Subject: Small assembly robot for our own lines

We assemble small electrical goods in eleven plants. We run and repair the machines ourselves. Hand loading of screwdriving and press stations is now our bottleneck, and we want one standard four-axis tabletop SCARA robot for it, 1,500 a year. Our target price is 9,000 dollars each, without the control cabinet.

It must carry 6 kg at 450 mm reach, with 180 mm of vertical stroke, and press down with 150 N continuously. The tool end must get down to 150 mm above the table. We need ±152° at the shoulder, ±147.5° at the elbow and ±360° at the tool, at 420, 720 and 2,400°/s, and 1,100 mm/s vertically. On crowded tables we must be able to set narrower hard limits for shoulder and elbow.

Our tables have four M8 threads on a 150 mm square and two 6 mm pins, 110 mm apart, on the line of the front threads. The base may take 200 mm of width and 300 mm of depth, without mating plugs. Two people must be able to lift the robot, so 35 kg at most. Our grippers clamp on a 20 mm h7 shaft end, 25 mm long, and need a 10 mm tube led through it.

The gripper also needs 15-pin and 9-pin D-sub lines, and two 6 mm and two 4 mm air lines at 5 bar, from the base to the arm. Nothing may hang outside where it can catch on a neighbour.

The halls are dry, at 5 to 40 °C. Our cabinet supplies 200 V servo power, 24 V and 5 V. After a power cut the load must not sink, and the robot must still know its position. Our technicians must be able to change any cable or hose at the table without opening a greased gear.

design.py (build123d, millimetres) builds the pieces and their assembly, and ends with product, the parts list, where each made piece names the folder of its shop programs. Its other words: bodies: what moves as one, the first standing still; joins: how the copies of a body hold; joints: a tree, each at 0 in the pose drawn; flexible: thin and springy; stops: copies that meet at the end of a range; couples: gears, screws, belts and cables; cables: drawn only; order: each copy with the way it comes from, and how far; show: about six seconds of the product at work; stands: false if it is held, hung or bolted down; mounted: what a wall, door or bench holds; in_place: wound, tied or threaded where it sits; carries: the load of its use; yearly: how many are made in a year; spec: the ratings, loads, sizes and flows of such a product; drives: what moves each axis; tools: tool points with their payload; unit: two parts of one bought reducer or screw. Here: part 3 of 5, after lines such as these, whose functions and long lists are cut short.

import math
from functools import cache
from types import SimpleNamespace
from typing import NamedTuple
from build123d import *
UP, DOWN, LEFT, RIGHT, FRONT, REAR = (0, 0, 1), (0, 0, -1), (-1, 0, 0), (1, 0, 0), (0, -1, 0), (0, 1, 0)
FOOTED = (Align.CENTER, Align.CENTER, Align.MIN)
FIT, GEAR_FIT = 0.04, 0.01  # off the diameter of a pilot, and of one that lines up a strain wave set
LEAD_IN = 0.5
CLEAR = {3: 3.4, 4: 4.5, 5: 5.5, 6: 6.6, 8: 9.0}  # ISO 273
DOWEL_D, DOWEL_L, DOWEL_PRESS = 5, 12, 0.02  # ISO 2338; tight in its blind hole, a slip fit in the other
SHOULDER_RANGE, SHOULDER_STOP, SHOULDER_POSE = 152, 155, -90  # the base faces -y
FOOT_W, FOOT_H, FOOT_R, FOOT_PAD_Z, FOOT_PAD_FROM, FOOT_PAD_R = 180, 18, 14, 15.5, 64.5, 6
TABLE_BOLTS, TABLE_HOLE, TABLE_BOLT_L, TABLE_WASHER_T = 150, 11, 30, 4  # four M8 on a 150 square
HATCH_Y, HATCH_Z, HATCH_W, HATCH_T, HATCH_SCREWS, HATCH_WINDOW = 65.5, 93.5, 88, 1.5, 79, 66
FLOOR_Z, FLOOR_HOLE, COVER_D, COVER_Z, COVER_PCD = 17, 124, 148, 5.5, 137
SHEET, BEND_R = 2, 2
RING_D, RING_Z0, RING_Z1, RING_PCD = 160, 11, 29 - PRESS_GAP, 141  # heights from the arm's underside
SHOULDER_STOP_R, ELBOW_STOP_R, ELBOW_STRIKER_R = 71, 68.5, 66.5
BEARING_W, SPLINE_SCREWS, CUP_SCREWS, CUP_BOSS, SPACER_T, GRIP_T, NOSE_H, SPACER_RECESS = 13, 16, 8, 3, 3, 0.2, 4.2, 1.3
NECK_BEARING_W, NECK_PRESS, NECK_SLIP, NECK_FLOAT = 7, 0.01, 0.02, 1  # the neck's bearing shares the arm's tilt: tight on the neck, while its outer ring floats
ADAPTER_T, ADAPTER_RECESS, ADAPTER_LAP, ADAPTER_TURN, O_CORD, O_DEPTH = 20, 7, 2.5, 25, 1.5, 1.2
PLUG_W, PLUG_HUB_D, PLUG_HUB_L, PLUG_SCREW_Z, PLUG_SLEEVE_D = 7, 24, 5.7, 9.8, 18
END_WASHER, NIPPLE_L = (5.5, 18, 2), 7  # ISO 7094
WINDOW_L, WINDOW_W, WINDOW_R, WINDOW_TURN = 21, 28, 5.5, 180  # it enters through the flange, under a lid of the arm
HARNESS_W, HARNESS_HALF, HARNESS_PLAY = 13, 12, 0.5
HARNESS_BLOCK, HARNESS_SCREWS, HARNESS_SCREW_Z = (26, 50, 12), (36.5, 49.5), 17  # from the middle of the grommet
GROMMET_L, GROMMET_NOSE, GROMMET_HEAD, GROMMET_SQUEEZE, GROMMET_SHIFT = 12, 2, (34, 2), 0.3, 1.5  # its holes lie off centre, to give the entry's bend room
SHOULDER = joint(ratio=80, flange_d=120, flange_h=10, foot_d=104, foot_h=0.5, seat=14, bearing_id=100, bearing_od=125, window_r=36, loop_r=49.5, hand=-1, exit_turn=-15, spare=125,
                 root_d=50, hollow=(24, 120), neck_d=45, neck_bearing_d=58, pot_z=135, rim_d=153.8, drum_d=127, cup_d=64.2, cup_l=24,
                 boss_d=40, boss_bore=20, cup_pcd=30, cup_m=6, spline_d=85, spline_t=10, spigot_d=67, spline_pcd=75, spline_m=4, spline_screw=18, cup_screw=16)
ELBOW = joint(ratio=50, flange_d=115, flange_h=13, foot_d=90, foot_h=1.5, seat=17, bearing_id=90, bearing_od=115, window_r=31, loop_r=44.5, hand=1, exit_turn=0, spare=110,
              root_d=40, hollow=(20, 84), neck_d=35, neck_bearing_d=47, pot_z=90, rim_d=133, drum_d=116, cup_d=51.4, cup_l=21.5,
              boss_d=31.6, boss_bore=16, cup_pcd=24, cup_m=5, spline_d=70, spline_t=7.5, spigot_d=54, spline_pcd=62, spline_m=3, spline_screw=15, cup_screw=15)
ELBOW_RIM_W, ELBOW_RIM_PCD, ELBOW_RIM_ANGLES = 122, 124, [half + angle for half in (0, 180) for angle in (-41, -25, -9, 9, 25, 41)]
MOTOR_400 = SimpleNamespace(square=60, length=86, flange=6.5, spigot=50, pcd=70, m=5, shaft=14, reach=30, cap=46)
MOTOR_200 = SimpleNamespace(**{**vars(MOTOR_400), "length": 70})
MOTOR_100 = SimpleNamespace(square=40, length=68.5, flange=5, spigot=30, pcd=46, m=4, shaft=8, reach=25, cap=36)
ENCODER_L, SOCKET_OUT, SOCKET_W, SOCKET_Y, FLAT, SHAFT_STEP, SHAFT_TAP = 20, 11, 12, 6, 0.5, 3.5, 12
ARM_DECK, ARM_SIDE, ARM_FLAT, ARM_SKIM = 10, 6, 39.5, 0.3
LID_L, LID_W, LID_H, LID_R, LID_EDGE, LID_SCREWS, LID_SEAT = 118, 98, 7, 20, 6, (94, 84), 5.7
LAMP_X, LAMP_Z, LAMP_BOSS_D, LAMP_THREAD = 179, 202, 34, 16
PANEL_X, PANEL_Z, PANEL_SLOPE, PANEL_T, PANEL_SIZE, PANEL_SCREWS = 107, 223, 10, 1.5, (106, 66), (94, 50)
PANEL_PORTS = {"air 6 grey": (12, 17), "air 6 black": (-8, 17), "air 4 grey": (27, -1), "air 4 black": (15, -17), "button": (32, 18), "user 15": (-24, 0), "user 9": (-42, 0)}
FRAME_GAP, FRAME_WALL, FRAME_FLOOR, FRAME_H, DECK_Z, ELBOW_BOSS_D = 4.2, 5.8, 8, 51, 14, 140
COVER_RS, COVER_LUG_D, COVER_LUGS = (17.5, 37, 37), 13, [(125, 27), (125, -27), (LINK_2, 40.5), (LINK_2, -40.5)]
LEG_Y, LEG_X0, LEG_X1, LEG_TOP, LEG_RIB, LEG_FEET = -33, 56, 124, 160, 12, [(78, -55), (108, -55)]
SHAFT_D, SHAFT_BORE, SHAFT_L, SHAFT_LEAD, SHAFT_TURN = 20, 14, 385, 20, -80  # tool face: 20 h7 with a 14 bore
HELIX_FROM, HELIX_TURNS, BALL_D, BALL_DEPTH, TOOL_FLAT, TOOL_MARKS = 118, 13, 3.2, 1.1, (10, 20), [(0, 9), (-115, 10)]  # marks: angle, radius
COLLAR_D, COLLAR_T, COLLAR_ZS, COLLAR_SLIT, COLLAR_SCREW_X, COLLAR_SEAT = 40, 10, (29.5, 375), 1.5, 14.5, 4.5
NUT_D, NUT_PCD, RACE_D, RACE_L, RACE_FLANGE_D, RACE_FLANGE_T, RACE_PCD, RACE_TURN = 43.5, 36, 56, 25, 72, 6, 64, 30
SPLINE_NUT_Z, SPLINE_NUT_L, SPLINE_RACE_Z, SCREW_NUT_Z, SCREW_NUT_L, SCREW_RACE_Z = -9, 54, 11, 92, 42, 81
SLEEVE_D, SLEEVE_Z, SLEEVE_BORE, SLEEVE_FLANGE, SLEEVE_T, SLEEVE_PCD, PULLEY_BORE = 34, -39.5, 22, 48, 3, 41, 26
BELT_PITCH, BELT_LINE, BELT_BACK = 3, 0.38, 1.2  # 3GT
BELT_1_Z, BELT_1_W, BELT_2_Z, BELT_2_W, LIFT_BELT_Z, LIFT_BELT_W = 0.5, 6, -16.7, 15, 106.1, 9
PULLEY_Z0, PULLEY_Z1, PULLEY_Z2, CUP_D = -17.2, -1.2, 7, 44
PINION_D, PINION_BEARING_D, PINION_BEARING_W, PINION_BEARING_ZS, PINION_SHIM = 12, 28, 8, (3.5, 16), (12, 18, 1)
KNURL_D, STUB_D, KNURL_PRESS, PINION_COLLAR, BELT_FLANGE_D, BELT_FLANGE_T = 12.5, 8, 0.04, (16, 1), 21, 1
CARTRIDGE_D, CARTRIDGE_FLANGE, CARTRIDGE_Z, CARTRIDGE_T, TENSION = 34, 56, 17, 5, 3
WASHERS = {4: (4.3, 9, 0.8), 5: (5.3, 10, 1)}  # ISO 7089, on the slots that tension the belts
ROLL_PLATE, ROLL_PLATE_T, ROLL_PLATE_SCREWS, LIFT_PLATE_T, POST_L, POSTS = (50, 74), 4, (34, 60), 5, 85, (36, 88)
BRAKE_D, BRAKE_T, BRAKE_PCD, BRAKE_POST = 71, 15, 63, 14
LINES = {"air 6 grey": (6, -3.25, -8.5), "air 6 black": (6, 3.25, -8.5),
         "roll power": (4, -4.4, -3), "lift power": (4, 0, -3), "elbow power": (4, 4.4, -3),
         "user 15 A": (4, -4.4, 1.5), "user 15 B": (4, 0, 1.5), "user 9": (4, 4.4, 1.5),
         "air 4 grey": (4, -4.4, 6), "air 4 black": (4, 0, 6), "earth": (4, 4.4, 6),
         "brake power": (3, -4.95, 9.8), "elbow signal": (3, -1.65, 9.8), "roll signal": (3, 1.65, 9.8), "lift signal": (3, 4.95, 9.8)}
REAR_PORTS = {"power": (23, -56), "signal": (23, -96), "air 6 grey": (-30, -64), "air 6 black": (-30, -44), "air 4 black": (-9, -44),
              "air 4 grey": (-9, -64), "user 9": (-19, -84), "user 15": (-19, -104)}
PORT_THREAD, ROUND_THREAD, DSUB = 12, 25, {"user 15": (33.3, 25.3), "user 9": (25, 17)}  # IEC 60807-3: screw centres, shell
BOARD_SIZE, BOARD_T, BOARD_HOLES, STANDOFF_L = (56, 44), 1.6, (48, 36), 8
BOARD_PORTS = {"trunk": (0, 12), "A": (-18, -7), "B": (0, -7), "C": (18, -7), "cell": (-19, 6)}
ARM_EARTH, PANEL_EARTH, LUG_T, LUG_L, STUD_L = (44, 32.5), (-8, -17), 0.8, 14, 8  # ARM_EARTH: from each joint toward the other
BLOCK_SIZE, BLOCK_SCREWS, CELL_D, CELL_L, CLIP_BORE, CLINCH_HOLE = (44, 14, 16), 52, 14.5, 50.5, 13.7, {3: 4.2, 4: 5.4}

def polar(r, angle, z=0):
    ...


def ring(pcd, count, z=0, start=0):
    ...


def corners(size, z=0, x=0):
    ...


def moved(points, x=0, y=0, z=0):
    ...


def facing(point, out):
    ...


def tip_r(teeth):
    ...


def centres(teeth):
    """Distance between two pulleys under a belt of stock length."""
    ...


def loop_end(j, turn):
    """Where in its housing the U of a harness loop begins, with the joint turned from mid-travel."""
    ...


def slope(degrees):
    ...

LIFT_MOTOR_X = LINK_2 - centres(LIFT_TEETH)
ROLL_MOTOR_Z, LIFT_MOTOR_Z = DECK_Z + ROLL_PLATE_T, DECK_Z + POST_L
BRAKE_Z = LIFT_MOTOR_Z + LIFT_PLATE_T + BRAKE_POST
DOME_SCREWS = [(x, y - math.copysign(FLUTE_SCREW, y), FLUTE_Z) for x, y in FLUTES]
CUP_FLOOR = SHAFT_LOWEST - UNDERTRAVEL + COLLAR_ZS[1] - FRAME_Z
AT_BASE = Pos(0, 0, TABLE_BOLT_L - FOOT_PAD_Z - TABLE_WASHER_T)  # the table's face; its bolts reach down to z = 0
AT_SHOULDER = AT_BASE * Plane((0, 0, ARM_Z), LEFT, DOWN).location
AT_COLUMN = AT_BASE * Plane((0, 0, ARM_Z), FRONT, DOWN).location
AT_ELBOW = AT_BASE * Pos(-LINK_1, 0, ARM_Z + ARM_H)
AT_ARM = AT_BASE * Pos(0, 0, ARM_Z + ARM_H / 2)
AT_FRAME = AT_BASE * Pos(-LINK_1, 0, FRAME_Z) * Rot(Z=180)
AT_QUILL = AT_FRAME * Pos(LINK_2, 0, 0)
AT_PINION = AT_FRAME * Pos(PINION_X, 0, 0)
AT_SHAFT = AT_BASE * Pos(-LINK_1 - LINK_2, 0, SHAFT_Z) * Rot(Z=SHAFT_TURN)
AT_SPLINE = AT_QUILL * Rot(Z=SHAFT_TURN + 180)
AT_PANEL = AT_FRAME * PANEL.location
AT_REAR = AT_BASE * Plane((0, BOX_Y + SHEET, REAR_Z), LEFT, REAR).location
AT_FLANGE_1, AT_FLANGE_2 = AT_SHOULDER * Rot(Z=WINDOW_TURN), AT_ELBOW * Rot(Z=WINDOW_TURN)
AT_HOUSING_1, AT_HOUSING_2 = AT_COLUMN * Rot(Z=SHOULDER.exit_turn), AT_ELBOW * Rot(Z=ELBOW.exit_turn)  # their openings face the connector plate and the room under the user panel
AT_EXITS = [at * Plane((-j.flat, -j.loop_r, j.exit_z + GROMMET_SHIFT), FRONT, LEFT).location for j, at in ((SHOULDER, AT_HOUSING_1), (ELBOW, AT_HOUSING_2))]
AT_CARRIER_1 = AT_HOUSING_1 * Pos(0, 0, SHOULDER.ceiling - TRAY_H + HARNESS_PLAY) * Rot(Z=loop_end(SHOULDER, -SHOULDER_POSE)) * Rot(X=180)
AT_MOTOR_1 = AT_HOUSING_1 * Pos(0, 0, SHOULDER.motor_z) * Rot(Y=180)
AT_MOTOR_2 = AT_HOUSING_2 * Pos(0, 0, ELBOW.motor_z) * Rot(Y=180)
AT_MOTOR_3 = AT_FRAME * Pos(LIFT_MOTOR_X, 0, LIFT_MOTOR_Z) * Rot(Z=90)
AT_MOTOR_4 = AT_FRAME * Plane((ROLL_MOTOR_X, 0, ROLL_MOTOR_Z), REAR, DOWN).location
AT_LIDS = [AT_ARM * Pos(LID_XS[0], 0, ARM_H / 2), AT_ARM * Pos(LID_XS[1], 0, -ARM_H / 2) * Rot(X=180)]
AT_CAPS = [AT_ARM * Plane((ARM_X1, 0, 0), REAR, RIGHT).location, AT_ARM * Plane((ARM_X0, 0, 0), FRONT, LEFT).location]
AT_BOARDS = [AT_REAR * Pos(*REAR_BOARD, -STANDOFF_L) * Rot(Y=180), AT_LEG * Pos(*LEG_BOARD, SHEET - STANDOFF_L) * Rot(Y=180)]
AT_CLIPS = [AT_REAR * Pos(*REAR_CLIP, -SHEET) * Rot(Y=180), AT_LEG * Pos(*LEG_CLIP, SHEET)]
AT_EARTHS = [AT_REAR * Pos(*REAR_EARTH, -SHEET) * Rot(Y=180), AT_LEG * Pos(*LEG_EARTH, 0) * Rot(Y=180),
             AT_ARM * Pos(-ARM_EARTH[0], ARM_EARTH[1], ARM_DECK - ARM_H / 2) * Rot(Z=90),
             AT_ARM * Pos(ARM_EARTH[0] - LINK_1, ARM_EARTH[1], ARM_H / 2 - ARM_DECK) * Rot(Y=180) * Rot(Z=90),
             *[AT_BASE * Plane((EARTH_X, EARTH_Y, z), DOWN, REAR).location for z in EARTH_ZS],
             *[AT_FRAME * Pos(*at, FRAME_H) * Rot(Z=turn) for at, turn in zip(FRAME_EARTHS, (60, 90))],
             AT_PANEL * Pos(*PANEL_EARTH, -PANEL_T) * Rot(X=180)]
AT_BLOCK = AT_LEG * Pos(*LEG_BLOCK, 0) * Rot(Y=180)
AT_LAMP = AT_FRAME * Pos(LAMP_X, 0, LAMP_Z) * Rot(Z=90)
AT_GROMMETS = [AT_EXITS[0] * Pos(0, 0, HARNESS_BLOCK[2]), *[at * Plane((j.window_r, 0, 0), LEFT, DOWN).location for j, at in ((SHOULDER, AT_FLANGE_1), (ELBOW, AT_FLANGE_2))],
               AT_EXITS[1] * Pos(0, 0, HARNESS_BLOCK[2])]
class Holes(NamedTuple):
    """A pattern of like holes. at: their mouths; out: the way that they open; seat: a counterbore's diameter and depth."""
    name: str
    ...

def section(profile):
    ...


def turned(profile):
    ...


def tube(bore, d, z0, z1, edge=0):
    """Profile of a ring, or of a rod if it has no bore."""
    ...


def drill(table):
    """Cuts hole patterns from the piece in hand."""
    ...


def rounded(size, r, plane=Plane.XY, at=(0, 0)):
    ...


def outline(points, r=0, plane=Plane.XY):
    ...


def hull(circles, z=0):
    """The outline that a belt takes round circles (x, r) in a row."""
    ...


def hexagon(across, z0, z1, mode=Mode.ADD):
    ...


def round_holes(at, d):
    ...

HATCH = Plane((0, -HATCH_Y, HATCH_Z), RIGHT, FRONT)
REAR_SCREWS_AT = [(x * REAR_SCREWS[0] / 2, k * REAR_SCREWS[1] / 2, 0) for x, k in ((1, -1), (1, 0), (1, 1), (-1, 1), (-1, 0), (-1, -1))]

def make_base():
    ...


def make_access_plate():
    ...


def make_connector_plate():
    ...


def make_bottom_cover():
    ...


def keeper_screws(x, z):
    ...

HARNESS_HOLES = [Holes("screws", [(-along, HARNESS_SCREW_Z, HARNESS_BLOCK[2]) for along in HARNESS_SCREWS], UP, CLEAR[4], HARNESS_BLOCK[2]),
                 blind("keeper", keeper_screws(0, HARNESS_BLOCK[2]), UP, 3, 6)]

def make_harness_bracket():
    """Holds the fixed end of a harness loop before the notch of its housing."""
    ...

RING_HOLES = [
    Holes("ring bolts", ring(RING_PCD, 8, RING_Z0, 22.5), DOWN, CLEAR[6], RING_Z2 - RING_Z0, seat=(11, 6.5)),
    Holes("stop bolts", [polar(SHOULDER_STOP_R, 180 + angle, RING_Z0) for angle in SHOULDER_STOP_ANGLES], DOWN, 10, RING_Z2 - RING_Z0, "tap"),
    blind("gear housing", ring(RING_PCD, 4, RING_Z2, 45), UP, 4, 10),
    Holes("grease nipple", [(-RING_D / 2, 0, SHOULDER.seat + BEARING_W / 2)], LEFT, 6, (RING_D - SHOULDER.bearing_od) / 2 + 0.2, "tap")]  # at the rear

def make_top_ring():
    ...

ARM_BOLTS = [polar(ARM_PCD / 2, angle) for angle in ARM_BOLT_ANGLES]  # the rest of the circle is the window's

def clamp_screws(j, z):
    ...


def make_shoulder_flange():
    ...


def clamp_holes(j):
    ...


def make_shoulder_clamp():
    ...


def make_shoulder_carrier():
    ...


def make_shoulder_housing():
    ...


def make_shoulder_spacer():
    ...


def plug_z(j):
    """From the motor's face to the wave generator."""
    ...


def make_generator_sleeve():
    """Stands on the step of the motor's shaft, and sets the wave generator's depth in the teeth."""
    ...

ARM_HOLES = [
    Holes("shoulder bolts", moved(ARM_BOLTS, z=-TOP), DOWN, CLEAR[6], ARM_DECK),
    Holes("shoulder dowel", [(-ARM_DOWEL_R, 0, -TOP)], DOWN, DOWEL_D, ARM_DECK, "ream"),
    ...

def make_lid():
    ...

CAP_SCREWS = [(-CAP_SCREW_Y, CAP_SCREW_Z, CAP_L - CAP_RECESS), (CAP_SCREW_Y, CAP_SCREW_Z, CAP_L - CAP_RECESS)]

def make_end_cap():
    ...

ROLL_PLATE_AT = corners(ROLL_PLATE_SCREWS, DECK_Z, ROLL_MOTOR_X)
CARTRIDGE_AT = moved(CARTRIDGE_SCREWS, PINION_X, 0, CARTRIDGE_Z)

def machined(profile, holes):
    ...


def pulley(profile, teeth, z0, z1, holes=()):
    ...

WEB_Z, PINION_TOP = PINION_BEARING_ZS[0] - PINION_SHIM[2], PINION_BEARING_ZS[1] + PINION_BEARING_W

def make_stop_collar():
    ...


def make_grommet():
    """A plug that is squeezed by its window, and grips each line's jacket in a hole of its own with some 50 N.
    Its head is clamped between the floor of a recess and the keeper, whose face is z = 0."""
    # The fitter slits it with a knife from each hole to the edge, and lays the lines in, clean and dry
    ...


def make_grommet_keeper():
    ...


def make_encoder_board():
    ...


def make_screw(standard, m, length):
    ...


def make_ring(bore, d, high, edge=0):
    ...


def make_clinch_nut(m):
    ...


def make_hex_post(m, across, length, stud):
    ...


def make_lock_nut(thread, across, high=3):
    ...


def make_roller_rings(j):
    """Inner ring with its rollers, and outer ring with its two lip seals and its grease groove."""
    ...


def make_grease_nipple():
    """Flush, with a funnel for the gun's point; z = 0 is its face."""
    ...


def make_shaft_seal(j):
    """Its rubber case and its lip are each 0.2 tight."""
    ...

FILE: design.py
def make_ball_rings(bore, d, high, thick=1.9):
    """Inner ring with its groove, and outer ring with its balls and shields."""
    land, mid = bore / 2 + thick, high / 2
    groove = lambda r: [(r, 0), (r, mid - 1.2), (r - 0.6, mid - 0.5), (r - 0.6, mid + 0.5), (r, mid + 1.2), (r, high)]
    return turned(groove(land) + [(bore / 2, high, 0.3), (bore / 2, 0, 0.3)]), turned(groove(land + 0.04) + [(d / 2, high, 0.3), (d / 2, 0, 0.3)])


def make_grip_ring(j):
    """The set's friction shim, between flexspline and flange."""
    return machined(tube(j.boss_bore + 0.4, j.boss_d, 0, GRIP_T), [Holes("screws", ring(j.cup_pcd, CUP_SCREWS, GRIP_T), UP, CLEAR[j.cup_m], GRIP_T)])


def make_o_ring(bore):
    with BuildPart() as part:
        Torus((bore + O_CORD) / 2, O_CORD / 2)
    return part.part


def make_circular_spline(j):
    bore, spigot = j.cup_d / 2 + 0.05, (j.spigot_d - FIT) / 2
    return machined([(bore, -3), (spigot, -3, 0.3), (spigot, 0), ((j.spline_d - GEAR_FIT) / 2, 0, LEAD_IN), ((j.spline_d - GEAR_FIT) / 2, j.spline_t, 0.3), (bore, j.spline_t)],
                    [Holes("screws", ring(j.spline_pcd, SPLINE_SCREWS, j.spline_t), UP, j.spline_m + 0.5, j.spline_t)])


def make_flexspline(j):
    r, top = j.cup_d / 2, j.cup_l + j.spline_t
    return machined([(j.boss_bore / 2, 0, 0.3), (j.boss_d / 2, 0), (j.boss_d / 2, CUP_BOSS - 0.7), (r, CUP_BOSS - 0.7, 1), (r, top), (r - 0.8, top), (r - 0.8, CUP_BOSS, 0.6), (j.boss_bore / 2, CUP_BOSS)],
                    [Holes("screws", ring(j.cup_pcd, CUP_SCREWS, CUP_BOSS), UP, CLEAR[j.cup_m], CUP_BOSS)])


def set_screw_hole(r, z, m, depth):
    return Holes("set screw", [(r, 0, z)], RIGHT, m, depth)


def make_wave_generator(j):
    """z = 0 is the face toward the motor; the plug floats on its hub, driven by the disc of an Oldham coupling."""
    r, bore, hub = j.cup_d / 2 - 0.85, MOTOR_400.shaft / 2, PLUG_HUB_D / 2
    return machined([(bore, 0, 0.3), (hub - 1, 0), (hub - 1, 2), (hub, 2), (hub, 0), (r - 6, 0), (r - 5.5, 1), (r - 2, 1), (r - 1.5, 0), (r, 0, 0.3), (r, PLUG_W, LEAD_IN), (PLUG_HUB_D / 2, PLUG_W),
                     (PLUG_HUB_D / 2, PLUG_W + PLUG_HUB_L, LEAD_IN), (bore, PLUG_W + PLUG_HUB_L)],
                    [Holes("set screw", [polar(PLUG_HUB_D / 2, angle, PLUG_SCREW_Z)], polar(1, angle), 4, 6) for angle in (0, 90)])


def sockets(m):
    """Middles of a motor's power socket and encoder socket."""
    return Vector(m.square / 2 + SOCKET_OUT / 2, SOCKET_Y, ENCODER_L - m.length + 8), Vector(m.square / 2 + SOCKET_OUT / 2 - 4, -SOCKET_Y, 9 - m.length)


def make_motor(m):
    """Stator, rotor and encoder; the shaft points along +z from the flange's face, the sockets along +x."""
    back, core = ENCODER_L - m.length, m.square / 4
    power, signal = sockets(m)
    with BuildPart() as stator:
        with BuildSketch():
            Rectangle(m.square, m.square)
            Circle(m.pcd / 2 + m.m, mode=Mode.INTERSECT)
            round_holes(ring(m.pcd, 4, 0, 45), CLEAR[m.m])
        extrude(amount=back)
        with Locations(*ring(m.pcd, 4, back, 45)):
            Cylinder(m.m + 0.7, -back - m.flange, align=FOOTED, mode=Mode.SUBTRACT)
        revolve(section([(0, 0), ((m.spigot - FIT) / 2, 0), ((m.spigot - FIT) / 2, 3, 0.3), (0, 3)]), Axis.Z)
        with Locations(power):
            Box(SOCKET_OUT, SOCKET_W, SOCKET_W)
        add(turned(tube(0, m.shaft + 3.06, back, 3)), mode=Mode.SUBTRACT)
        add(turned(tube(0, 2 * core + 1, back + 7.95, -9.95)), mode=Mode.SUBTRACT)
    with BuildPart() as rotor:
        r, step = m.shaft / 2 - 0.005, m.shaft / 2 + 1.5
        end = [(2.5, m.reach), (2.5, m.reach - SHAFT_TAP), (0, m.reach - SHAFT_TAP)] if m is MOTOR_400 else [(0, m.reach)]
        revolve(section([(0, back + 1), (step, back + 1), (step, back + 8), (core, back + 8), (core, -10), (step, -10), (step, SHAFT_STEP), (r, SHAFT_STEP), (r, m.reach, LEAD_IN), *end]), Axis.Z)
        with Locations((m.shaft / 2 - FLAT + 1, 0, 5)):
            Box(2, m.shaft, m.reach, align=FOOTED, mode=Mode.SUBTRACT)
    with BuildPart() as encoder:
        revolve(section([(0, -m.length), (m.cap / 2, -m.length, 2), (m.cap / 2, back), (0, back)]), Axis.Z)
        with Locations(signal - Vector(4, 0, 0)):
            Box(SOCKET_OUT + 8, SOCKET_W, SOCKET_W)
    return stator.part, rotor.part, encoder.part


def make_motor_pulley(teeth, bore, width, hub):
    """Flanged; z = 0 is where its teeth begin, and a hub lies below."""
    r, flange = tip_r(teeth), tip_r(teeth) + 2.2
    low = [(bore / 2, -0.8 - hub, 0.3), (8, -0.8 - hub), (8, -0.8)] if hub else [(bore / 2, -0.8, 0.3)]
    screw = set_screw_hole(8, -0.8 - hub / 2, 3, 5) if hub else set_screw_hole(r, width / 2, 4, r - bore / 2 + 1)
    return pulley(low + [(flange, -0.8), (flange, 0), (r, 0), (r, width), (flange, width), (flange, width + 0.8), (bore / 2, width + 0.8, 0.3)], teeth, 0, width, [screw])


def make_belt(teeth, width):
    """From the driving pulley at the origin toward +x."""
    wheels = [(0, tip_r(teeth[0])), (centres(teeth), tip_r(teeth[1]))]
    with BuildPart() as part:
        extrude(hull([(x, r + BELT_BACK) for x, r in wheels]), width, dir=UP)
        extrude(hull(wheels), width, dir=UP, mode=Mode.SUBTRACT)
    return part.part


def make_brake():
    """Magnet body, and the hub with its friction disc."""
    r, bore = BRAKE_D / 2, MOTOR_200.shaft / 2
    body = machined([(12.1, 0), (r, 0), (r, 5.5), (r - 8, 5.5), (r - 8, BRAKE_T, 1), (12.1, BRAKE_T), (12.1, 3.55), (24.5, 3.55), (24.5, 1.95), (12.1, 1.95)],
                    [Holes("screws", ring(BRAKE_PCD, 3, 5.5, 60), UP, CLEAR[3], 5.5)])
    with BuildPart() as hub:
        revolve(section([(bore, -0.5), (12, -0.5), (12, 2), (24, 2), (24, 3.5), (12, 3.5), (12, 11), (bore, 11)]), Axis.Z)
        with Locations((0, bore - FLAT + 1.02, -0.5)):
            Box(8, 2, 11.5, align=FOOTED)
    return body, hub.part


def spline_tracks(length, d, mode):
    with PolarLocations(SHAFT_D / 2 + BALL_D / 2 - BALL_DEPTH + 0.3, 4):
        Cylinder(d / 2, length, align=FOOTED, mode=mode)


def make_shaft():
    pitch_r = SHAFT_D / 2 + BALL_D / 2 - BALL_DEPTH
    with BuildPart() as turn:
        with BuildLine():
            Helix(SHAFT_LEAD, SHAFT_LEAD, pitch_r)
        with BuildSketch(Plane.XZ):
            with Locations((pitch_r, 0)):
                Circle(BALL_D / 2)
        sweep(is_frenet=True)
    with BuildPart() as part:
        add(turned(tube(SHAFT_BORE, SHAFT_D - 0.02, 0, SHAFT_L, LEAD_IN)).rotate(Axis.Z, 45))
        for k in range(HELIX_TURNS):
            with Locations((0, 0, HELIX_FROM + k * SHAFT_LEAD)):
                add(turn.part, mode=Mode.SUBTRACT)
        spline_tracks(SHAFT_L, BALL_D, Mode.SUBTRACT)
        with Locations((SHAFT_D / 2, 0, TOOL_FLAT[0])):
            Box(2, SHAFT_D, TOOL_FLAT[1] - TOOL_FLAT[0], align=FOOTED, mode=Mode.SUBTRACT)
        with Locations(*[facing(polar(r, angle, sum(TOOL_FLAT) / 2), polar(1, angle)) for angle, r in TOOL_MARKS]):
            add(turned([(0, -1.5), (2, 0.5), (0, 0.5)]), mode=Mode.SUBTRACT)
    return part.part


def make_rotary_nut(length, race_z, splined):
    """Nut and flanged support ring; z = 0 is the nut's pulley face."""
    r, mid = (NUT_D - FIT) / 2, race_z + RACE_L / 2
    with BuildPart() as nut:
        revolve(section([(SHAFT_D / 2 + 0.03, 0, LEAD_IN), (r, 0, LEAD_IN), (r, mid - 6), (r + 2.5, mid - 3.5), (r + 2.5, mid + 3.5), (r, mid + 6), (r, length, LEAD_IN), (SHAFT_D / 2 + 0.03, length, LEAD_IN)]), Axis.Z)
        if splined:
            with Locations((0, 0, 2)):
                spline_tracks(length - 4, BALL_D - 0.08, Mode.ADD)
        drill([Holes("pulley", ring(NUT_PCD, 6), DOWN, 4, 9)])
    bore, flange, race = r + 0.04, (RACE_FLANGE_D - FIT) / 2, (RACE_D - FIT) / 2
    support = machined([(bore, race_z), (flange, race_z, LEAD_IN), (flange, race_z + RACE_FLANGE_T), (race, race_z + RACE_FLANGE_T), (race, race_z + RACE_L, LEAD_IN), (bore, race_z + RACE_L),
                        (bore, mid + 6), (bore + 2.5, mid + 3.5), (bore + 2.5, mid - 3.5), (bore, mid - 6)], [Holes("screws", ring(RACE_PCD, 6, race_z, RACE_TURN), DOWN, CLEAR[4], RACE_FLANGE_T)])
    return nut.part, support


FITTING_IN = 16


def make_fitting(tube_d):
    """Bulkhead push-in union; z = 0 is the panel's outer face."""
    r, high, foot = tube_d / 2 + 2.5, 19 + tube_d / 2, PORT_THREAD / 2
    beads = [point for z in (5.5, 7.1, 8.7) for point in ((foot - 0.4, z), (foot, z + 0.4), (foot, z + 0.8), (foot - 0.4, z + 1.2))]
    neck = [(r, high - 5), (r - 0.6, high - 4.6), (r - 0.6, high - 2.4), (r - 1.2, high - 2.4), (r - 1.2, high - 1.6), (r, high - 1.6), (r, high, LEAD_IN)]
    return turned([(tube_d / 2, -FITTING_IN), (r, -FITTING_IN), (r, -9), (foot, -9), (foot, 5), *beads, *neck,
                   (tube_d / 2, high), (tube_d / 2, 5), (tube_d / 2 - 1, 5), (tube_d / 2 - 1, 1 - FITTING_IN), (tube_d / 2, 1 - FITTING_IN)])


def make_port_nut():
    """A hexagon under a round collar."""
    with BuildPart() as part:
        add(make_lock_nut(PORT_THREAD, 15))
        revolve(section([(PORT_THREAD / 2, 3), (7.2, 3), (7.2, 4.6, LEAD_IN), (PORT_THREAD / 2, 4.6)]), Axis.Z)
    return part.part


DSUB_IN = 13


def make_dsub(name):
    """z = 0 is the panel's inner face."""
    span, wide = DSUB[name]
    with BuildPart() as part:
        extrude(rounded((span + 5.8, 12.5), 1.5), -4)
        extrude(rounded((wide + 2, 10.5), 2), -DSUB_IN)
        extrude(outline([(-wide / 2, 4), (0.7 - wide / 2, -4), (wide / 2 - 0.7, -4), (wide / 2, 4)], 2.2), 6, dir=UP)
        pins = int(name.split()[1])
        contacts = [((k - (pins - 1) / 2) * 1.385, 1.42 * (-1) ** k, 6) for k in range(pins)]
        drill([Holes("contacts", contacts, UP, 1.1, 4), Holes("jack posts", [(-span / 2, 0, 0), (span / 2, 0, 0)], UP, 3, 4)])
    return part.part


ROUND_IN = 22


def make_round_connector(pins):
    with BuildPart() as part:
        revolve(section([(0, -ROUND_IN), (11, -ROUND_IN, 1), (11, -10), (ROUND_THREAD / 2, -10), (ROUND_THREAD / 2, 0), (16, 0), (16, 3, LEAD_IN), (11.5, 3), (11.5, 20, LEAD_IN), (9.5, 20), (9.5, 8), (0, 8)]), Axis.Z)
        with Locations(*ring(14, pins - 7, 8), *ring(7.4, 6, 8), (0, 0, 8)):
            Cylinder(0.5, 8, align=FOOTED)
        with Locations((0, 9.5, 8)):
            Box(2, 2, 11, align=FOOTED)
    return part.part


def make_lamp():
    """Holder and lens."""
    with BuildPart() as holder:
        revolve(section([(0, -22), (6, -22), (6, -10), (LAMP_THREAD / 2, -10), (LAMP_THREAD / 2, 0), (12.5, 0), (12.5, 12.5, LEAD_IN), (0, 12.5)]), Axis.Z)
        hexagon(25.2, 0, 4)
    with BuildPart() as lens:
        revolve(section([(0, 12.5), (11.2, 12.5), (10.5, 24), (0, 24)]), Axis.Z)
        fillet(lens.edges().group_by(Axis.Z)[-1], 7)
    return holder.part, lens.part


def make_button():
    return turned([(0, -20), (5, -20), (5, -9), (PORT_THREAD / 2, -9), (PORT_THREAD / 2, 0), (7.5, 0), (7.5, 3.5, LEAD_IN), (0, 3.5)]), turned(tube(0, 13, 3.5, 7.5, 1))


def make_plug_block():
    """Nine keyed sockets, with their plugs in."""
    with BuildPart() as part:
        Box(*BLOCK_SIZE, align=FOOTED)
        extrude(rounded((BLOCK_SCREWS + 7, 8), 3), 3)
        with Locations((0, 0, BLOCK_SIZE[2])):
            with GridLocations(9, 1, 4, 1):
                Box(0.8, BLOCK_SIZE[1], 8, mode=Mode.SUBTRACT)
        drill([Holes("screws", [(side * BLOCK_SCREWS / 2, 0, 3) for side in (1, -1)], UP, CLEAR[3], 3)])
    return part.part


CELL_Z, CLIP_W, CLIP_WALL, CLIP_FOOT = CELL_D / 2 + 4.5, 9.6, 1.2, 1.5


def make_cell_clip():
    """Its jaws are sprung open by the cell, which stands on a ledge."""
    with BuildPart() as part:
        with BuildSketch(Plane.XZ):
            Rectangle(CLIP_W, CELL_Z, align=(Align.CENTER, Align.MIN))
            with Locations((0, CELL_Z)):
                Circle(CLIP_BORE / 2 + CLIP_WALL)
                Circle(CLIP_BORE / 2, mode=Mode.SUBTRACT)
            Rectangle(CLIP_W - 2 * CLIP_WALL, 2 * CELL_Z, mode=Mode.SUBTRACT)
            Rectangle(2 * CELL_D, 2 * CELL_Z + 8, mode=Mode.INTERSECT)
        extrude(amount=10, both=True)
        with Locations((0, -CELL_L / 2, 0)):
            Box(CLIP_W, CELL_L / 2 + 10, CLIP_FOOT, align=(Align.CENTER, Align.MIN, Align.MIN))
            Box(CLIP_W, CLIP_FOOT, CELL_Z + 3, align=(Align.CENTER, Align.MAX, Align.MIN))
        drill([Holes("screw", [(0, 0, CLIP_FOOT)], UP, CLEAR[3], CLIP_FOOT)])
    return part.part


def make_earth_lug():
    with BuildPart() as part:
        with BuildSketch():
            Circle(4)
            Rectangle(4, LUG_L, align=(Align.CENTER, Align.MAX))
            Circle(2.15, mode=Mode.SUBTRACT)
        extrude(amount=LUG_T)
        with Locations((0, -LUG_L, 0)):
            Box(4.6, 7, 4.6, align=(Align.CENTER, Align.MIN, Align.MIN))
    return part.part


# ---------------------------------------------------------------- screws
def seats(frame, points, out):
    return [frame * facing(p, out) for p in points]


def on_flat(frame, shaft, length, z):
    """A set screw that bears on a shaft's flat."""
    return [frame * facing((shaft / 2 - FLAT + length, 0, z), RIGHT)]


def joint_screws(name, j, fixed, turning, motor, bracket):
    hub_z = plug_z(j) + PLUG_SCREW_Z
    return {f"{name} clamp screw": ("ISO4762", 4, 10, seats(turning, clamp_screws(j, j.floor - clamp_holes(j)[0].seat[1]), UP)),
            f"{name} spline screw": ("ISO4762", j.spline_m, j.spline_screw, seats(fixed, ring(j.spline_pcd, SPLINE_SCREWS, j.spline_z1), UP)),
            f"{name} cup screw": ("ISO4762", j.cup_m, j.cup_screw, seats(turning, ring(j.cup_pcd, CUP_SCREWS, j.cup_z + CUP_BOSS + SPACER_T), UP)),
            f"{name} flange screw": ("ISO4762", 4, j.adapter_rim + 5, seats(fixed, ring(j.adapter_pcd, 4, j.top + j.adapter_rim - 2, ADAPTER_TURN), UP)),
            f"{name} motor screw": ("ISO4762", 5, 14, seats(motor, ring(MOTOR_400.pcd, 4, -MOTOR_400.flange, 45), DOWN)),
            f"{name} set screw": ("ISO4026", 4, 5, on_flat(motor, MOTOR_400.shaft, 5, hub_z) + seats(motor, [(0, MOTOR_400.shaft / 2 + 5, hub_z)], REAR)),
            f"{name} end screw": ("ISO7380", 5, 12, seats(motor, [(0, 0, plug_z(j) + PLUG_W + PLUG_HUB_L + END_WASHER[2])], UP)),
            f"{name} harness screw": ("ISO4762", 4, 18, seats(bracket, HARNESS_HOLES[0].at, UP)),
            f"{name} arm bolt": ("ISO4762", 6, 20, seats(turning, moved(ARM_BOLTS, z=-ARM_DECK), DOWN))}


LIFT_DRIVER_Z, ROLL_DRIVER_Z, ROLL_DRIVER_HUB = LIFT_BELT_Z - 0.5 - LIFT_MOTOR_Z, ROLL_MOTOR_Z - BELT_1_Z - BELT_1_W - 0.5, 6.7
AT_LIFT_PLATE = AT_FRAME * Pos(LIFT_MOTOR_X, 0, LIFT_MOTOR_Z)
# Every screw in a joint or a drive, every set screw, earth screw and stop bolt goes in with thread locker
# The screws that clamp a crossed roller bearing take 4 N m (M6) and 2.1 N m (M4), crosswise in three steps.
# The flexspline's screws are class 12.9 at 15 N m (M6) and 9 N m (M5); on the grip ring (friction 0.4) they hold 600 and 340 N m.
SCREWS = {
    "Table bolt": ("ISO4762", 8, TABLE_BOLT_L, seats(AT_BASE, corners((TABLE_BOLTS, TABLE_BOLTS), FOOT_PAD_Z + TABLE_WASHER_T), UP)),
    "Access screw": ("ISO7045", 4, 8, seats(AT_BASE * HATCH.location, corners((HATCH_SCREWS, HATCH_SCREWS), HATCH_T), UP)),
    "Rear screw": ("ISO7045", 4, 8, seats(AT_REAR, REAR_SCREWS_AT, UP)),
    "Bottom screw": ("ISO7380", 4, 8, seats(AT_BASE, moved(ring(COVER_PCD, 4, 0, 45), z=COVER_Z - SHEET), DOWN)),
    "Ring bolt": ("ISO4762", 6, 40, seats(AT_COLUMN, moved(RING_HOLES[0].at, z=RING_HOLES[0].seat[1]), DOWN)),
    "Shoulder stop": ("ISO4762", 10, 16, seats(AT_COLUMN, RING_HOLES[1].at[:2], DOWN)),
    "Shoulder striker": ("ISO4762", 10, 10, seats(AT_ARM, ARM_HOLES[2].at, DOWN)),
    "Shoulder rim screw": ("ISO4762", 4, 20, seats(AT_COLUMN, ring(RING_PCD, 4, SHOULDER.rim_z1, 45), UP)),
    **joint_screws("Shoulder", SHOULDER, AT_HOUSING_1, AT_FLANGE_1, AT_MOTOR_1, AT_EXITS[0]),
    **joint_screws("Elbow", ELBOW, AT_HOUSING_2, AT_FLANGE_2, AT_MOTOR_2, AT_EXITS[1]),
    "Elbow rim screw": ("ISO4762", 4, 20, seats(AT_ELBOW, [polar(ELBOW_RIM_PCD / 2, a, ELBOW.rim_z1) for a in ELBOW_RIM_ANGLES], UP)),
    "Elbow stop": ("ISO4762", 10, 10, seats(AT_ARM, ARM_HOLES[6].at[:2], UP)),
    "Elbow striker": ("ISO4762", 8, 10, seats(AT_FRAME, [(ELBOW_STRIKER_R, 0, -1.6)], DOWN)),
    "Lid screw": ("ISO10642", 3, 12, [s for at in AT_LIDS for s in seats(at, corners(LID_SCREWS, LID_SEAT - 0.04), UP)]),
    "Cap screw": ("ISO7045", 4, 16, [s for at in AT_CAPS for s in seats(at, CAP_SCREWS, UP)]),
    "Spline race screw": ("ISO4762", 4, 20, seats(AT_QUILL, ring(RACE_PCD, 6, 4.5, RACE_TURN), DOWN)),
    "Screw race screw": ("ISO4762", 4, 14, seats(AT_QUILL, ring(RACE_PCD, 6, SCREW_RACE_Z, RACE_TURN), UP)),
    "Lift pulley screw": ("ISO4762", 4, 12, seats(AT_QUILL, ring(NUT_PCD, 6, CUP_FLOOR - 4.2), UP)),
    "Roll pulley screw": ("ISO4762", 4, 10, seats(AT_SPLINE, ring(NUT_PCD, 6, PULLEY_Z0 + 4.2), DOWN)),
    "Sleeve screw": ("ISO4762", 3, 8, seats(AT_SPLINE, ring(SLEEVE_PCD, 3, PULLEY_Z0 - SLEEVE_T, 30), DOWN)),
    "Collar screw": ("ISO4762", 4, 14, seats(AT_SHAFT, [(COLLAR_SCREW_X, COLLAR_SEAT, z + COLLAR_T / 2) for z in COLLAR_ZS], REAR)),

    "Pinion end screw": ("ISO7380", 5, 10, seats(AT_PINION, [(0, 0, PINION_TOP + END_WASHER[2])], UP)),
    "Pinion flange screw": ("ISO7380", 3, 6, seats(AT_PINION, [(0, 0, PULLEY_Z0 - BELT_FLANGE_T)], DOWN)),
    "Pinion housing screw": ("ISO4762", 4, 12, seats(AT_FRAME, moved(CARTRIDGE_AT, z=CARTRIDGE_T + WASHERS[4][2]), UP)),
    "Roll motor screw": ("ISO4762", 4, 10, seats(AT_MOTOR_4, ring(MOTOR_100.pcd, 4, -MOTOR_100.flange, 45), DOWN)),
    "Roll set screw": ("ISO4026", 3, 4, on_flat(AT_MOTOR_4, MOTOR_100.shaft, 4, ROLL_DRIVER_Z - 0.8 - ROLL_DRIVER_HUB / 2)),
    "Roll plate screw": ("ISO4762", 4, 12, seats(AT_FRAME, moved(ROLL_PLATE_AT, z=ROLL_PLATE_T + WASHERS[4][2]), UP)),
    "Lift motor screw": ("ISO4762", 5, 12, seats(AT_MOTOR_3, ring(MOTOR_200.pcd, 4, -MOTOR_200.flange, 45), DOWN)),
    "Lift set screw": ("ISO4026", 4, 8, on_flat(AT_MOTOR_3, MOTOR_200.shaft, 8, LIFT_DRIVER_Z + (LIFT_BELT_W + 1) / 2)),
    "Lift plate screw": ("ISO4762", 5, 14, seats(AT_LIFT_PLATE, corners(POSTS, LIFT_PLATE_T + WASHERS[5][2]), UP)),
    "Brake screw": ("ISO4762", 3, 10, seats(AT_LIFT_PLATE, ring(BRAKE_PCD, 3, BRAKE_Z - LIFT_MOTOR_Z + 5.5, 60), UP)),
    "Bracket screw": ("ISO4762", 4, 10, seats(AT_FRAME, [(x, y, FRAME_H + SHEET) for x, y in LEG_FEET], UP)),
    "Keeper screw": ("ISO4762", 3, 8, [s for at in AT_GROMMETS for s in seats(at, keeper_screws(0, SHEET), UP)]),
    "Block screw": ("ISO7045", 3, 8, seats(AT_BLOCK, [(side * BLOCK_SCREWS / 2, 0, 3) for side in (1, -1)], UP)),
    "Board screw": ("ISO7045", 3, 6, [s for at in AT_BOARDS for s in seats(at, corners(BOARD_HOLES, BOARD_T), UP)]),
    "Clip screw": ("ISO7045", 3, 5, [at * Pos(0, 0, CLIP_FOOT) for at in AT_CLIPS]),
    "Earth screw": ("ISO7045", 4, 8, [at * Pos(0, 0, LUG_T) for at in AT_EARTHS[:-1]]),
    "Cover screw": ("ISO7045", 4, 8, seats(AT_FRAME, [(x, y, -2.5) for x, y in COVER_LUGS], DOWN)),
    "Dome screw": ("ISO7045", 4, 10, seats(AT_FRAME, DOME_SCREWS, UP)),
    "Panel screw": ("ISO7380", 4, 6, seats(AT_PANEL, corners(PANEL_SCREWS), UP))}


def screws(name):
    *size, places = SCREWS[name]
    return [place * make_screw(*size) for place in places]


def washers(name):
    _, m, _, places = SCREWS[name]
    return [place * Pos(0, 0, -WASHERS[m][2]) * make_ring(*WASHERS[m]) for place in places]


AIR = ["air 6 grey", "air 6 black", "air 4 grey", "air 4 black"]
WALLS = (SHEET, PANEL_T)  # of the connector plate and the user panel
FLIP = Rot(X=180)


# ---------------------------------------------------------------- cables
def heading(frame, point, way):
    """A place on a cable and the way that it runs there, in the robot's frame."""
    start = (frame * Pos(point)).position
    return start, ((frame * Pos(Vector(point) + Vector(way))).position - start).normalized()


def through(body, *places):
    """Joins places by pairs of arcs."""
    points = [places[0]]
    for (p, d), (q, e) in zip(places, places[1:]):
        v, bend = q - p, 2 * (1 - d.dot(e))
        along = v.dot(d + e)
        k = (math.sqrt(along ** 2 + bend * v.dot(v)) - along) / bend if bend > 1e-6 else v.dot(v) / (2 * along)
        a, b = p + d * k, q - e * k
        points += [((a + b) / 2, (b - a).normalized()), (q, e)]
    return [[body, [round(v, 2) for v in p], [round(v, 3) for v in d]] for p, d in points]


# In each joint the harness lies in a rolling loop, and doesn't twist: one leg turns with the clamp's tray, the other rests at the housing's
# ceiling, and the U between them rolls half as far as the joint turns. Its length stays the same, with leg to spare at both stop bolts.
# The U takes the carrier round with it, so that the upper leg always lies on its shelf, and each leg in a channel that it fills.
# The electric lines are thin high-flex robot cable with ETFE insulation, for continuous rolling; the air lines are soft polyurethane, sold for 80 °C. In the loops they are greased.
ENTRY_R, ENTRY_LEAD, LOOP_STEP, LOOP_FAN, GROMMET_LEAD, RUN_R = 31, 8, 40, 0.35, 3, 32  # LOOP_FAN: each row begins its U a little beyond the one inside it
PLUG_LEAD, WIDEST_BEND = 2, 35
COIL_AT, COIL_R, COIL_PITCH, COIL_TURNS = (172, 0, 141), 18, 4.5, 3
JACKETS = {"power": "#d9731a plastic", "signal": "#2f6b45 plastic", "earth": "#9ab52a plastic", "grey": "white plastic", "black": "black plastic", "user": "grey plastic", "plain": "black rubber"}


def on_circle(r, angle, z, ahead=1, rise=0, centre=(0, 0, 0)):
    return Vector(polar(r, angle, z)) + Vector(centre), polar(ahead, angle + 90, rise)


def backward(places):
    return [(p, -d) for p, d in reversed(places)]


def loop(j, name, turn):
    """A line's places from its run in the inner arm to the bracket's grommet, with the joint turned from mid-travel:
    the entry in the flange's frame, then turning leg, U and resting leg in the housing's."""
    _, out, up = LINES[name]
    out, side, low = out * j.hand, -up - GROMMET_SHIFT, j.floor + HARNESS_HALF
    r, swing = j.loop_r + out, (j.loop_r ** 2 - j.window_r ** 2 - ENTRY_LEAD ** 2) / (2 * (j.loop_r - j.window_r))
    centre, foot = Vector(j.window_r - swing, ENTRY_LEAD), low - ENTRY_R
    entry = [((j.window_r - RUN_R, side, -GROMMET_LEAD - RUN_R - out), RIGHT), *(((j.window_r + out, side, z), UP) for z in (-GROMMET_LEAD, foot))]
    for ahead, rise, _ in (polar(1, bent) for bent in (45, 0)):
        run = ENTRY_R - (ENTRY_R + up) * rise - GROMMET_SHIFT - ENTRY_LEAD
        entry.append(on_circle(swing + out, math.degrees(run / (swing + out)), foot + (ENTRY_R + up) * ahead, ahead, rise, centre))
    landing = math.degrees(math.atan2(centre.Y, centre.X))
    entry += [on_circle(swing + out, landing - LOOP_STEP, low + up, centre=centre), on_circle(r, landing, low + up)]
    innermost = max(row for _, _, row in LINES.values())
    start, bend = WINDOW_TURN + turn - j.exit_turn + landing, loop_end(j, turn) + math.degrees((innermost - up) * LOOP_FAN / r)
    steps = lambda a, b: [a + (b - a) * k / n for n in [math.ceil(abs(b - a) / LOOP_STEP)] for k in range(1, n + 1)]
    middle, size = (low + j.exit_z) / 2, (j.exit_z - low) / 2 - up
    *turning, first = (on_circle(r, angle, low + up) for angle in steps(start, bend))
    u = [on_circle(r, bend + math.degrees(size * sin / r), middle - size * cos, cos, sin) for cos, sin, _ in (polar(1, 30 * k) for k in range(1, 7))]
    resting = [on_circle(r, angle, j.exit_z - up, -1) for angle in steps(bend, 270)]
    return entry, turning, [first, *u], resting + [((-j.flat - HARNESS_BLOCK[2] - GROMMET_LEAD, -r, j.exit_z - up), LEFT)]


def route(frame, start, way, end):
    """From one place to another. way: how far it runs on from the start, its corners in the frame, and how far from the end it turns in.
    Each corner is rounded as widely as its legs allow."""
    (p, d), (q, e) = start, end
    points = [p + d * PLUG_LEAD, p + d * way[0], *((frame * Pos(corner)).position for corner in way[1:-1]), q - e * way[-1], q - e * PLUG_LEAD]
    legs = [b - a for a, b in zip(points, points[1:])]
    halves = [0, *(slope(a.get_angle(b) / 2) for a, b in zip(legs, legs[1:])), 0]
    fits = [leg.length / (a + b) for leg, a, b in zip(legs, halves, halves[1:])]
    places = [start]
    for k in range(1, len(legs)):
        reach = min(fits[k - 1], fits[k], WIDEST_BEND) * halves[k]
        for side, leg in ((-1, legs[k - 1].normalized()), (1, legs[k].normalized())):
            if (points[k] + leg * side * reach - places[-1][0]).length > 1:
                places.append((points[k] + leg * side * reach, leg))
    return places + [end]


def harness(j, name, way, end):
    """A line's places from the inner arm through one joint to its end in the base or the dome: on that arm, on the carrier, and beyond."""
    flange, housing, frame, turn = (AT_FLANGE_1, AT_HOUSING_1, AT_BASE, -SHOULDER_POSE) if j is SHOULDER else (AT_FLANGE_2, AT_HOUSING_2, AT_FRAME, 0)
    entry, *legs = loop(j, name, turn)
    turning, u, (*resting, last) = ([heading(housing, *place) for place in leg] for leg in legs)
    return [heading(flange, *place) for place in entry] + turning, u, resting + route(frame, last, way, end)


def spanning(*spans):
    """Joins spans (body, places) by pairs of arcs; the last place of each is joined to the first of the next."""
    points = []
    for (body, places), (_, ahead) in zip(spans, [*spans[1:], (None, [])]):
        points += through(body, *places, *ahead[:1])[:-1 if ahead else None]
    return points


def line(name, way_in_base, start, way_in_dome, end):
    """In one length from the connector plate, through both joints and the inner arm, to its end under the dome."""
    (shoulder, first_u, base), (elbow, second_u, dome) = harness(SHOULDER, name, way_in_base, start), harness(ELBOW, name, way_in_dome, end)
    finish = next(finish for kind, finish in JACKETS.items() if kind in name)
    return {"d": LINES[name][0], "finish": finish, "through": spanning(("base", backward(base)), ("shoulder carrier", backward(first_u)), ("inner arm", backward(shoulder) + elbow),
                                                                       ("elbow carrier", second_u), ("outer arm", dome))}


def earth_line(j, start, way_in_arm, way, end):
    """From a lug in the inner arm through one joint, to a lug on the next casting."""
    (_, grommet, *turning), u, others = harness(j, "earth", way, end)
    carrier_name, far = ("shoulder carrier", "base") if j is SHOULDER else ("elbow carrier", "outer arm")
    return {"d": LINES["earth"][0], "finish": JACKETS["earth"], "through": spanning(("inner arm", route(AT_ARM, start, way_in_arm, grommet) + turning), (carrier_name, u), (far, others))}


def lead(body, d, kind, start, way, end):
    frame = AT_BASE if body == "base" else AT_FRAME
    return {"d": d, "finish": JACKETS[kind], "through": through(body, *route(frame, start, way, end))}


def coiled_lead(start, way_in, way_out, end):
    """The lamp's lead stretches, so that the dome lifts clear before its plug is drawn."""
    rise = COIL_PITCH / (math.tau * COIL_R)
    coil = [heading(AT_FRAME, *on_circle(COIL_R, 90 * (k - 1), COIL_PITCH * k / 4, 1, rise, COIL_AT)) for k in range(4 * COIL_TURNS + 1)]
    return {"d": 3, "finish": JACKETS["plain"], "through": through("outer arm", *route(AT_FRAME, start, way_in, coil[0]), *coil[1:-1], *route(AT_FRAME, coil[-1], way_out, end))}


def behind(name, x=0, y=0, way=UP):
    """At the inner end of a port in the connector plate."""
    depth = FITTING_IN - 1 if name in AIR else SHEET + DSUB_IN if name in DSUB else ROUND_IN
    return heading(AT_REAR, (REAR_PORTS[name][0] + x, REAR_PORTS[name][1] + y, -depth), way)


def under_panel(name, y=0):
    depth = FITTING_IN - 1 if name in AIR else PANEL_T + DSUB_IN if name in DSUB else 20
    return heading(AT_PANEL, (PANEL_PORTS[name][0], PANEL_PORTS[name][1] + y, -depth), UP)


def on_lug(k, way=REAR):
    return heading(AT_EARTHS[k], (0, -LUG_L, 2.3), way)


def off_cell(k):
    return heading(AT_CLIPS[k], (0, CELL_L / 2, CELL_Z), REAR)


def socket(frame, m, which, face):
    """Into a motor's power (0) or encoder (1) plug, through the face named."""
    return heading(frame, sockets(m)[which] + Vector(face) * (SOCKET_OUT if face == RIGHT else SOCKET_W) / 2, -Vector(face))


def port(board, name, way, x=0):
    return heading(AT_BOARDS[board], (BOARD_PORTS[name][0] + x, BOARD_PORTS[name][1], BOARD_T), way)


def outlet(k, way=UP, y=0):
    return heading(AT_BLOCK, (18 - 9 * k, y, BLOCK_SIZE[2]), way)


def side_outlet(y, z):
    return heading(AT_BLOCK, (-BLOCK_SIZE[0] / 2, y, z), LEFT)


# Rails, all from the controller, which holds the amplifiers and the two-channel stop circuit:
#   motor phases, 200 V: 2.5 A (9 A peak) each for shoulder and elbow, 1.6 A (5.8 A) for lift, 0.9 A (3.1 A) for roll, on 0.5 mm2 cores;
#     power connector -> shoulder motor, and -> a power line of three cores each -> plug block -> elbow, lift and roll motors.
#     These cables are screened, and each motor's lead has an earth core; screens are earthed at both ends
#   24 V, 0.5 A: brake power line, 4 x 0.2 mm2 -> plug block -> lift brake (0.3 A) and lamp (20 mA), each on a switched core.
#     The stop circuit cuts the phases and the brake's core, so that it closes; a third core stays live, and releases it through the button.
#   5 V, 0.6 A, and a data pair for each encoder: signal connector -> base board -> shoulder encoder,
#     and -> a signal line of 4 x 0.1 mm2 each -> dome board -> elbow, lift and roll encoders. All are twisted pairs under a braided screen, on plugs of their own;
#     each screen goes to its plug's last pin, and through the board's plated holes and its standoffs to earth
#   3.6 V, 0.1 mA: a lithium cell at each board keeps the turn counts
#   earth, 2.5 mm2, one wire to a screw: power connector -> boss in the base -> earth line -> inner arm -> earth line -> outer arm's casting.
#     What comes off hangs on branches of 1.5 mm2: base -> connector plate; outer arm -> plug block -> motors; panel bracket -> user panel
#   user lines: 15 conductors (8 in line A, 7 in B), 9 conductors and four air tubes, from the connector plate to the user panel
CABLES = [
    # The harness is one unit, with no plug between its ends. In the base its lines hang in a belly, so that the connector plate comes 80 off;
    # under the dome they are long enough for the user panel to be lifted 70, and passed on edge through the dome's opening.
    line("elbow power", (50, (-5, 77, 163), (14, 37, 79), 11), behind("power", 6.5, 2.5), (5, (150, 66, 137), 33), outlet(1, DOWN, 3)),
    line("lift power", (102, (23, 47, 92), 23), behind("power", 2.5, 6), (48, 37), outlet(1, DOWN, -3)),
    line("roll power", (75, (49, 92, 144), 58), behind("power", -2.5, 6), (12, (93, 25, 128), 8), outlet(2, DOWN, 3)),
    line("brake power", (7, (19, 162, 267), 34), behind("power", -6.5, 2.5), (7, (97, 23, 93), 10), outlet(2, DOWN, -3)),
    line("elbow signal", (61, (-41, 91, 98), 27), behind("signal", -2, 4), (22, (70, 27, 60), 11), port(1, "trunk", DOWN, 5)),
    line("roll signal", (35, (-2, 85, 205), (-40, 80, 157), 21), behind("signal", -5), (7, (90, 42, 99), 8), port(1, "trunk", DOWN)),
    line("lift signal", (13, (-20, 92, 220), 36), behind("signal", -2, -4), (5, (119, 62, 84), 11), port(1, "trunk", DOWN, -5)),
    line("air 6 grey", (92, (23, 28, 105), 33), behind("air 6 grey"), (110, (48, 31, 177), (78, -39, 169), 18), under_panel("air 6 grey")),
    line("air 6 black", (69, (-12, 37, 121), 29), behind("air 6 black"), (109, (48, 49, 181), (39, -36, 131), 15), under_panel("air 6 black")),
    line("air 4 grey", (28, (2, 161, 210), 60), behind("air 4 grey"), (27, (184, 45, 205), (86, 41, 166), 29), under_panel("air 4 grey")),
    line("air 4 black", (13, (-53, 190, 244), 59), behind("air 4 black"), (40, (204, 49, 206), 36), under_panel("air 4 black")),
    line("user 15 A", (4, (29, 168, 192), 84), behind("user 15", 5), (17, (139, 21, 162), (134, -46, 193), 30), under_panel("user 15", -5)),
    line("user 15 B", (85, 76), behind("user 15", -5), (22, (210, -35, 208), 28), under_panel("user 15", 5)),
    line("user 9", (27, (-35, 68, 170), 28), behind("user 9"), (44, (165, 48, 212), 61), under_panel("user 9")),
    earth_line(SHOULDER, on_lug(2, FRONT), (113, (-66, 54, 13), (-16, 1, -14), 17), (28, (-66, 56, 168), 52), on_lug(6)),
    earth_line(ELBOW, on_lug(3, FRONT), (7, (-197, 43, 4), (-244, 0, -6), 5), (8, (104, 54, 101), 61), on_lug(8)),
    lead("base", 4, "earth", behind("power", 6, -3, DOWN), (9, (12, 42, 39), 18), on_lug(4)),
    lead("base", 3, "earth", on_lug(5, FRONT), (47, (-17, 131, 78), 3), on_lug(0)),
    lead("base", 5, "power", behind("power", -2, -4.5, DOWN), (27, (45, 53, 90), (19, 78, 30), 20), socket(AT_MOTOR_1, MOTOR_400, 0, RIGHT)),
    lead("base", 4, "signal", behind("signal", 4, 0, DOWN), (17, (-33, 97, 91), 17), port(0, "trunk", DOWN)),
    lead("base", 4, "signal", port(0, "A", UP), (51, (-31, 58, 187), 54), socket(AT_MOTOR_1, MOTOR_400, 1, RIGHT)),
    lead("base", 2.5, "plain", off_cell(0), (62, 14), port(0, "cell", DOWN)),
    lead("outer arm", 3, "earth", side_outlet(3, 8), (9, (138, -4, 172), 10), on_lug(7)),
    lead("outer arm", 3, "earth", on_lug(1, FRONT), (48, (78, 24, 57), 11), on_lug(9)),
    lead("outer arm", 5, "power", outlet(0), (39, 19), socket(AT_MOTOR_2, MOTOR_400, 0, RIGHT)),
    lead("outer arm", 5, "power", outlet(3), (6, (106, 8, 151), 43), socket(AT_MOTOR_4, MOTOR_100, 0, RIGHT)),
    lead("outer arm", 5, "power", outlet(4), (18, 20), socket(AT_MOTOR_3, MOTOR_200, 0, REAR)),
    lead("outer arm", 3, "plain", side_outlet(-3, 8), (7, 22), heading(AT_FRAME, (LIFT_MOTOR_X - 20, -14, BRAKE_Z + BRAKE_T), DOWN)),
    lead("outer arm", 3, "plain", side_outlet(3, 13), (60, 74), under_panel("button")),
    lead("outer arm", 4, "signal", port(1, "C", UP), (11, (78, 13, 149), 13), socket(AT_MOTOR_2, MOTOR_400, 1, RIGHT)),
    lead("outer arm", 4, "signal", port(1, "B", UP), (15, 14), socket(AT_MOTOR_4, MOTOR_100, 1, DOWN)),
    lead("outer arm", 4, "signal", port(1, "A", UP), (41, 28), socket(AT_MOTOR_3, MOTOR_200, 1, REAR)),
    lead("outer arm", 2.5, "plain", off_cell(1), (17, (133, -15, 203), 14), port(1, "cell", DOWN)),
    coiled_lead(side_outlet(-3, 13), (3, (131, -20, 146), 4), (17, 8), heading(AT_LAMP, (0, 0, -22), UP))]

if __name__ == "__main__":
    inner_1, outer_1 = make_roller_rings(SHOULDER)
    inner_2, outer_2 = make_roller_rings(ELBOW)
    stator_400, rotor_400, encoder_60 = make_motor(MOTOR_400)
    stator_200, rotor_200, encoder_200 = make_motor(MOTOR_200)
    stator_100, rotor_100, encoder_100 = make_motor(MOTOR_100)
    spline_nut, spline_race = make_rotary_nut(SPLINE_NUT_L, SPLINE_RACE_Z - SPLINE_NUT_Z, True)
    screw_nut, screw_race = make_rotary_nut(SCREW_NUT_L, SCREW_NUT_Z - SCREW_RACE_Z, False)
    brake, brake_hub = make_brake()
    lamp, lens = make_lamp()
    (button, button_cap), collar_nut = make_button(), make_port_nut()
    lid, end_cap, collar, grommet, board = make_lid(), make_end_cap(), make_stop_collar(), make_grommet(), make_encoder_board()
    harness_bracket, keeper, sleeve, end_washer, nipple = make_harness_bracket(), make_grommet_keeper(), make_generator_sleeve(), make_ring(*END_WASHER), make_grease_nipple()
    dowel, washer = make_ring(0, DOWEL_D, DOWEL_L, LEAD_IN), make_ring(8.4, 21, TABLE_WASHER_T, 0.3)
    small_inner, small_outer = make_ball_rings(PINION_D, PINION_BEARING_D, PINION_BEARING_W, 3.2)
    (neck_inner_1, neck_outer_1), (neck_inner_2, neck_outer_2) = (make_ball_rings(j.neck_d, j.neck_bearing_d, NECK_BEARING_W) for j in (SHOULDER, ELBOW))
    motor_post, brake_post, jack_post = make_hex_post(5, 10, POST_L, 7.5), make_hex_post(3, 5.5, BRAKE_POST, 4.5), make_hex_post(3, 4.5, 4.8, 5)
    fitting_6, fitting_4, port_nut, round_nut = make_fitting(6), make_fitting(4), make_lock_nut(PORT_THREAD, 14), make_lock_nut(ROUND_THREAD, 30, 4)
    dsub_15, dsub_9, clinch_3, clinch_4 = make_dsub("user 15"), make_dsub("user 9"), make_clinch_nut(3), make_clinch_nut(4)
    standoff, clip, cell, lug = make_ring(3, CLINCH_HOLE[3], STANDOFF_L), make_cell_clip(), make_ring(0, CELL_D, CELL_L, LEAD_IN), make_earth_lug()
    assembly = Compound(children=[
        AT_BASE * make_base(),  # Base-1
        AT_BASE * HATCH.location * make_access_plate(),  # Access plate-1
        AT_REAR * Pos(0, 0, -SHEET) * make_connector_plate(),  # Connector plate-1
        AT_BASE * Pos(0, 0, COVER_Z - SHEET) * make_bottom_cover(),  # Bottom cover-1
        *[at * harness_bracket for at in AT_EXITS],  # Harness bracket
        *[AT_BASE * Pos(p) * washer for p in corners((TABLE_BOLTS, TABLE_BOLTS), FOOT_PAD_Z)],  # Table washer
        AT_COLUMN * make_top_ring(),  # Top ring-1
        AT_HOUSING_1 * make_shoulder_housing(),  # Shoulder housing-1
        AT_FLANGE_1 * make_shoulder_flange(),  # Shoulder flange-1
        AT_SHOULDER * Pos(0, 0, SHOULDER.seat) * inner_1,  # Shoulder bearing inner-1
        AT_COLUMN * Pos(0, 0, SHOULDER.seat) * outer_1,  # Shoulder bearing outer-1
        AT_FLANGE_1 * Pos(0, 0, SHOULDER.far) * make_shoulder_clamp(),  # Shoulder clamp-1
        AT_CARRIER_1 * make_shoulder_carrier(),  # Shoulder carrier-1
        AT_COLUMN * Pos(0, 0, SHOULDER.seal_z) * make_shaft_seal(SHOULDER),  # Shoulder seal-1
        AT_SHOULDER * Pos(0, 0, SHOULDER.neck_bearing_z) * neck_inner_1,  # Shoulder neck bearing inner-1
        AT_COLUMN * Pos(0, 0, SHOULDER.neck_bearing_z) * neck_outer_1,  # Shoulder neck bearing outer-1
        AT_SHOULDER * Pos(0, 0, SHOULDER.neck_z) * make_grip_ring(SHOULDER),  # Shoulder grip ring-1
        AT_SHOULDER * Pos(0, 0, SHOULDER.cup_z) * make_flexspline(SHOULDER),  # Shoulder flexspline-1
        AT_SHOULDER * Pos(0, 0, SHOULDER.cup_z + CUP_BOSS) * make_shoulder_spacer(),  # Shoulder spacer-1
        AT_HOUSING_1 * Pos(0, 0, SHOULDER.spline_z0) * make_circular_spline(SHOULDER),  # Shoulder circular spline-1
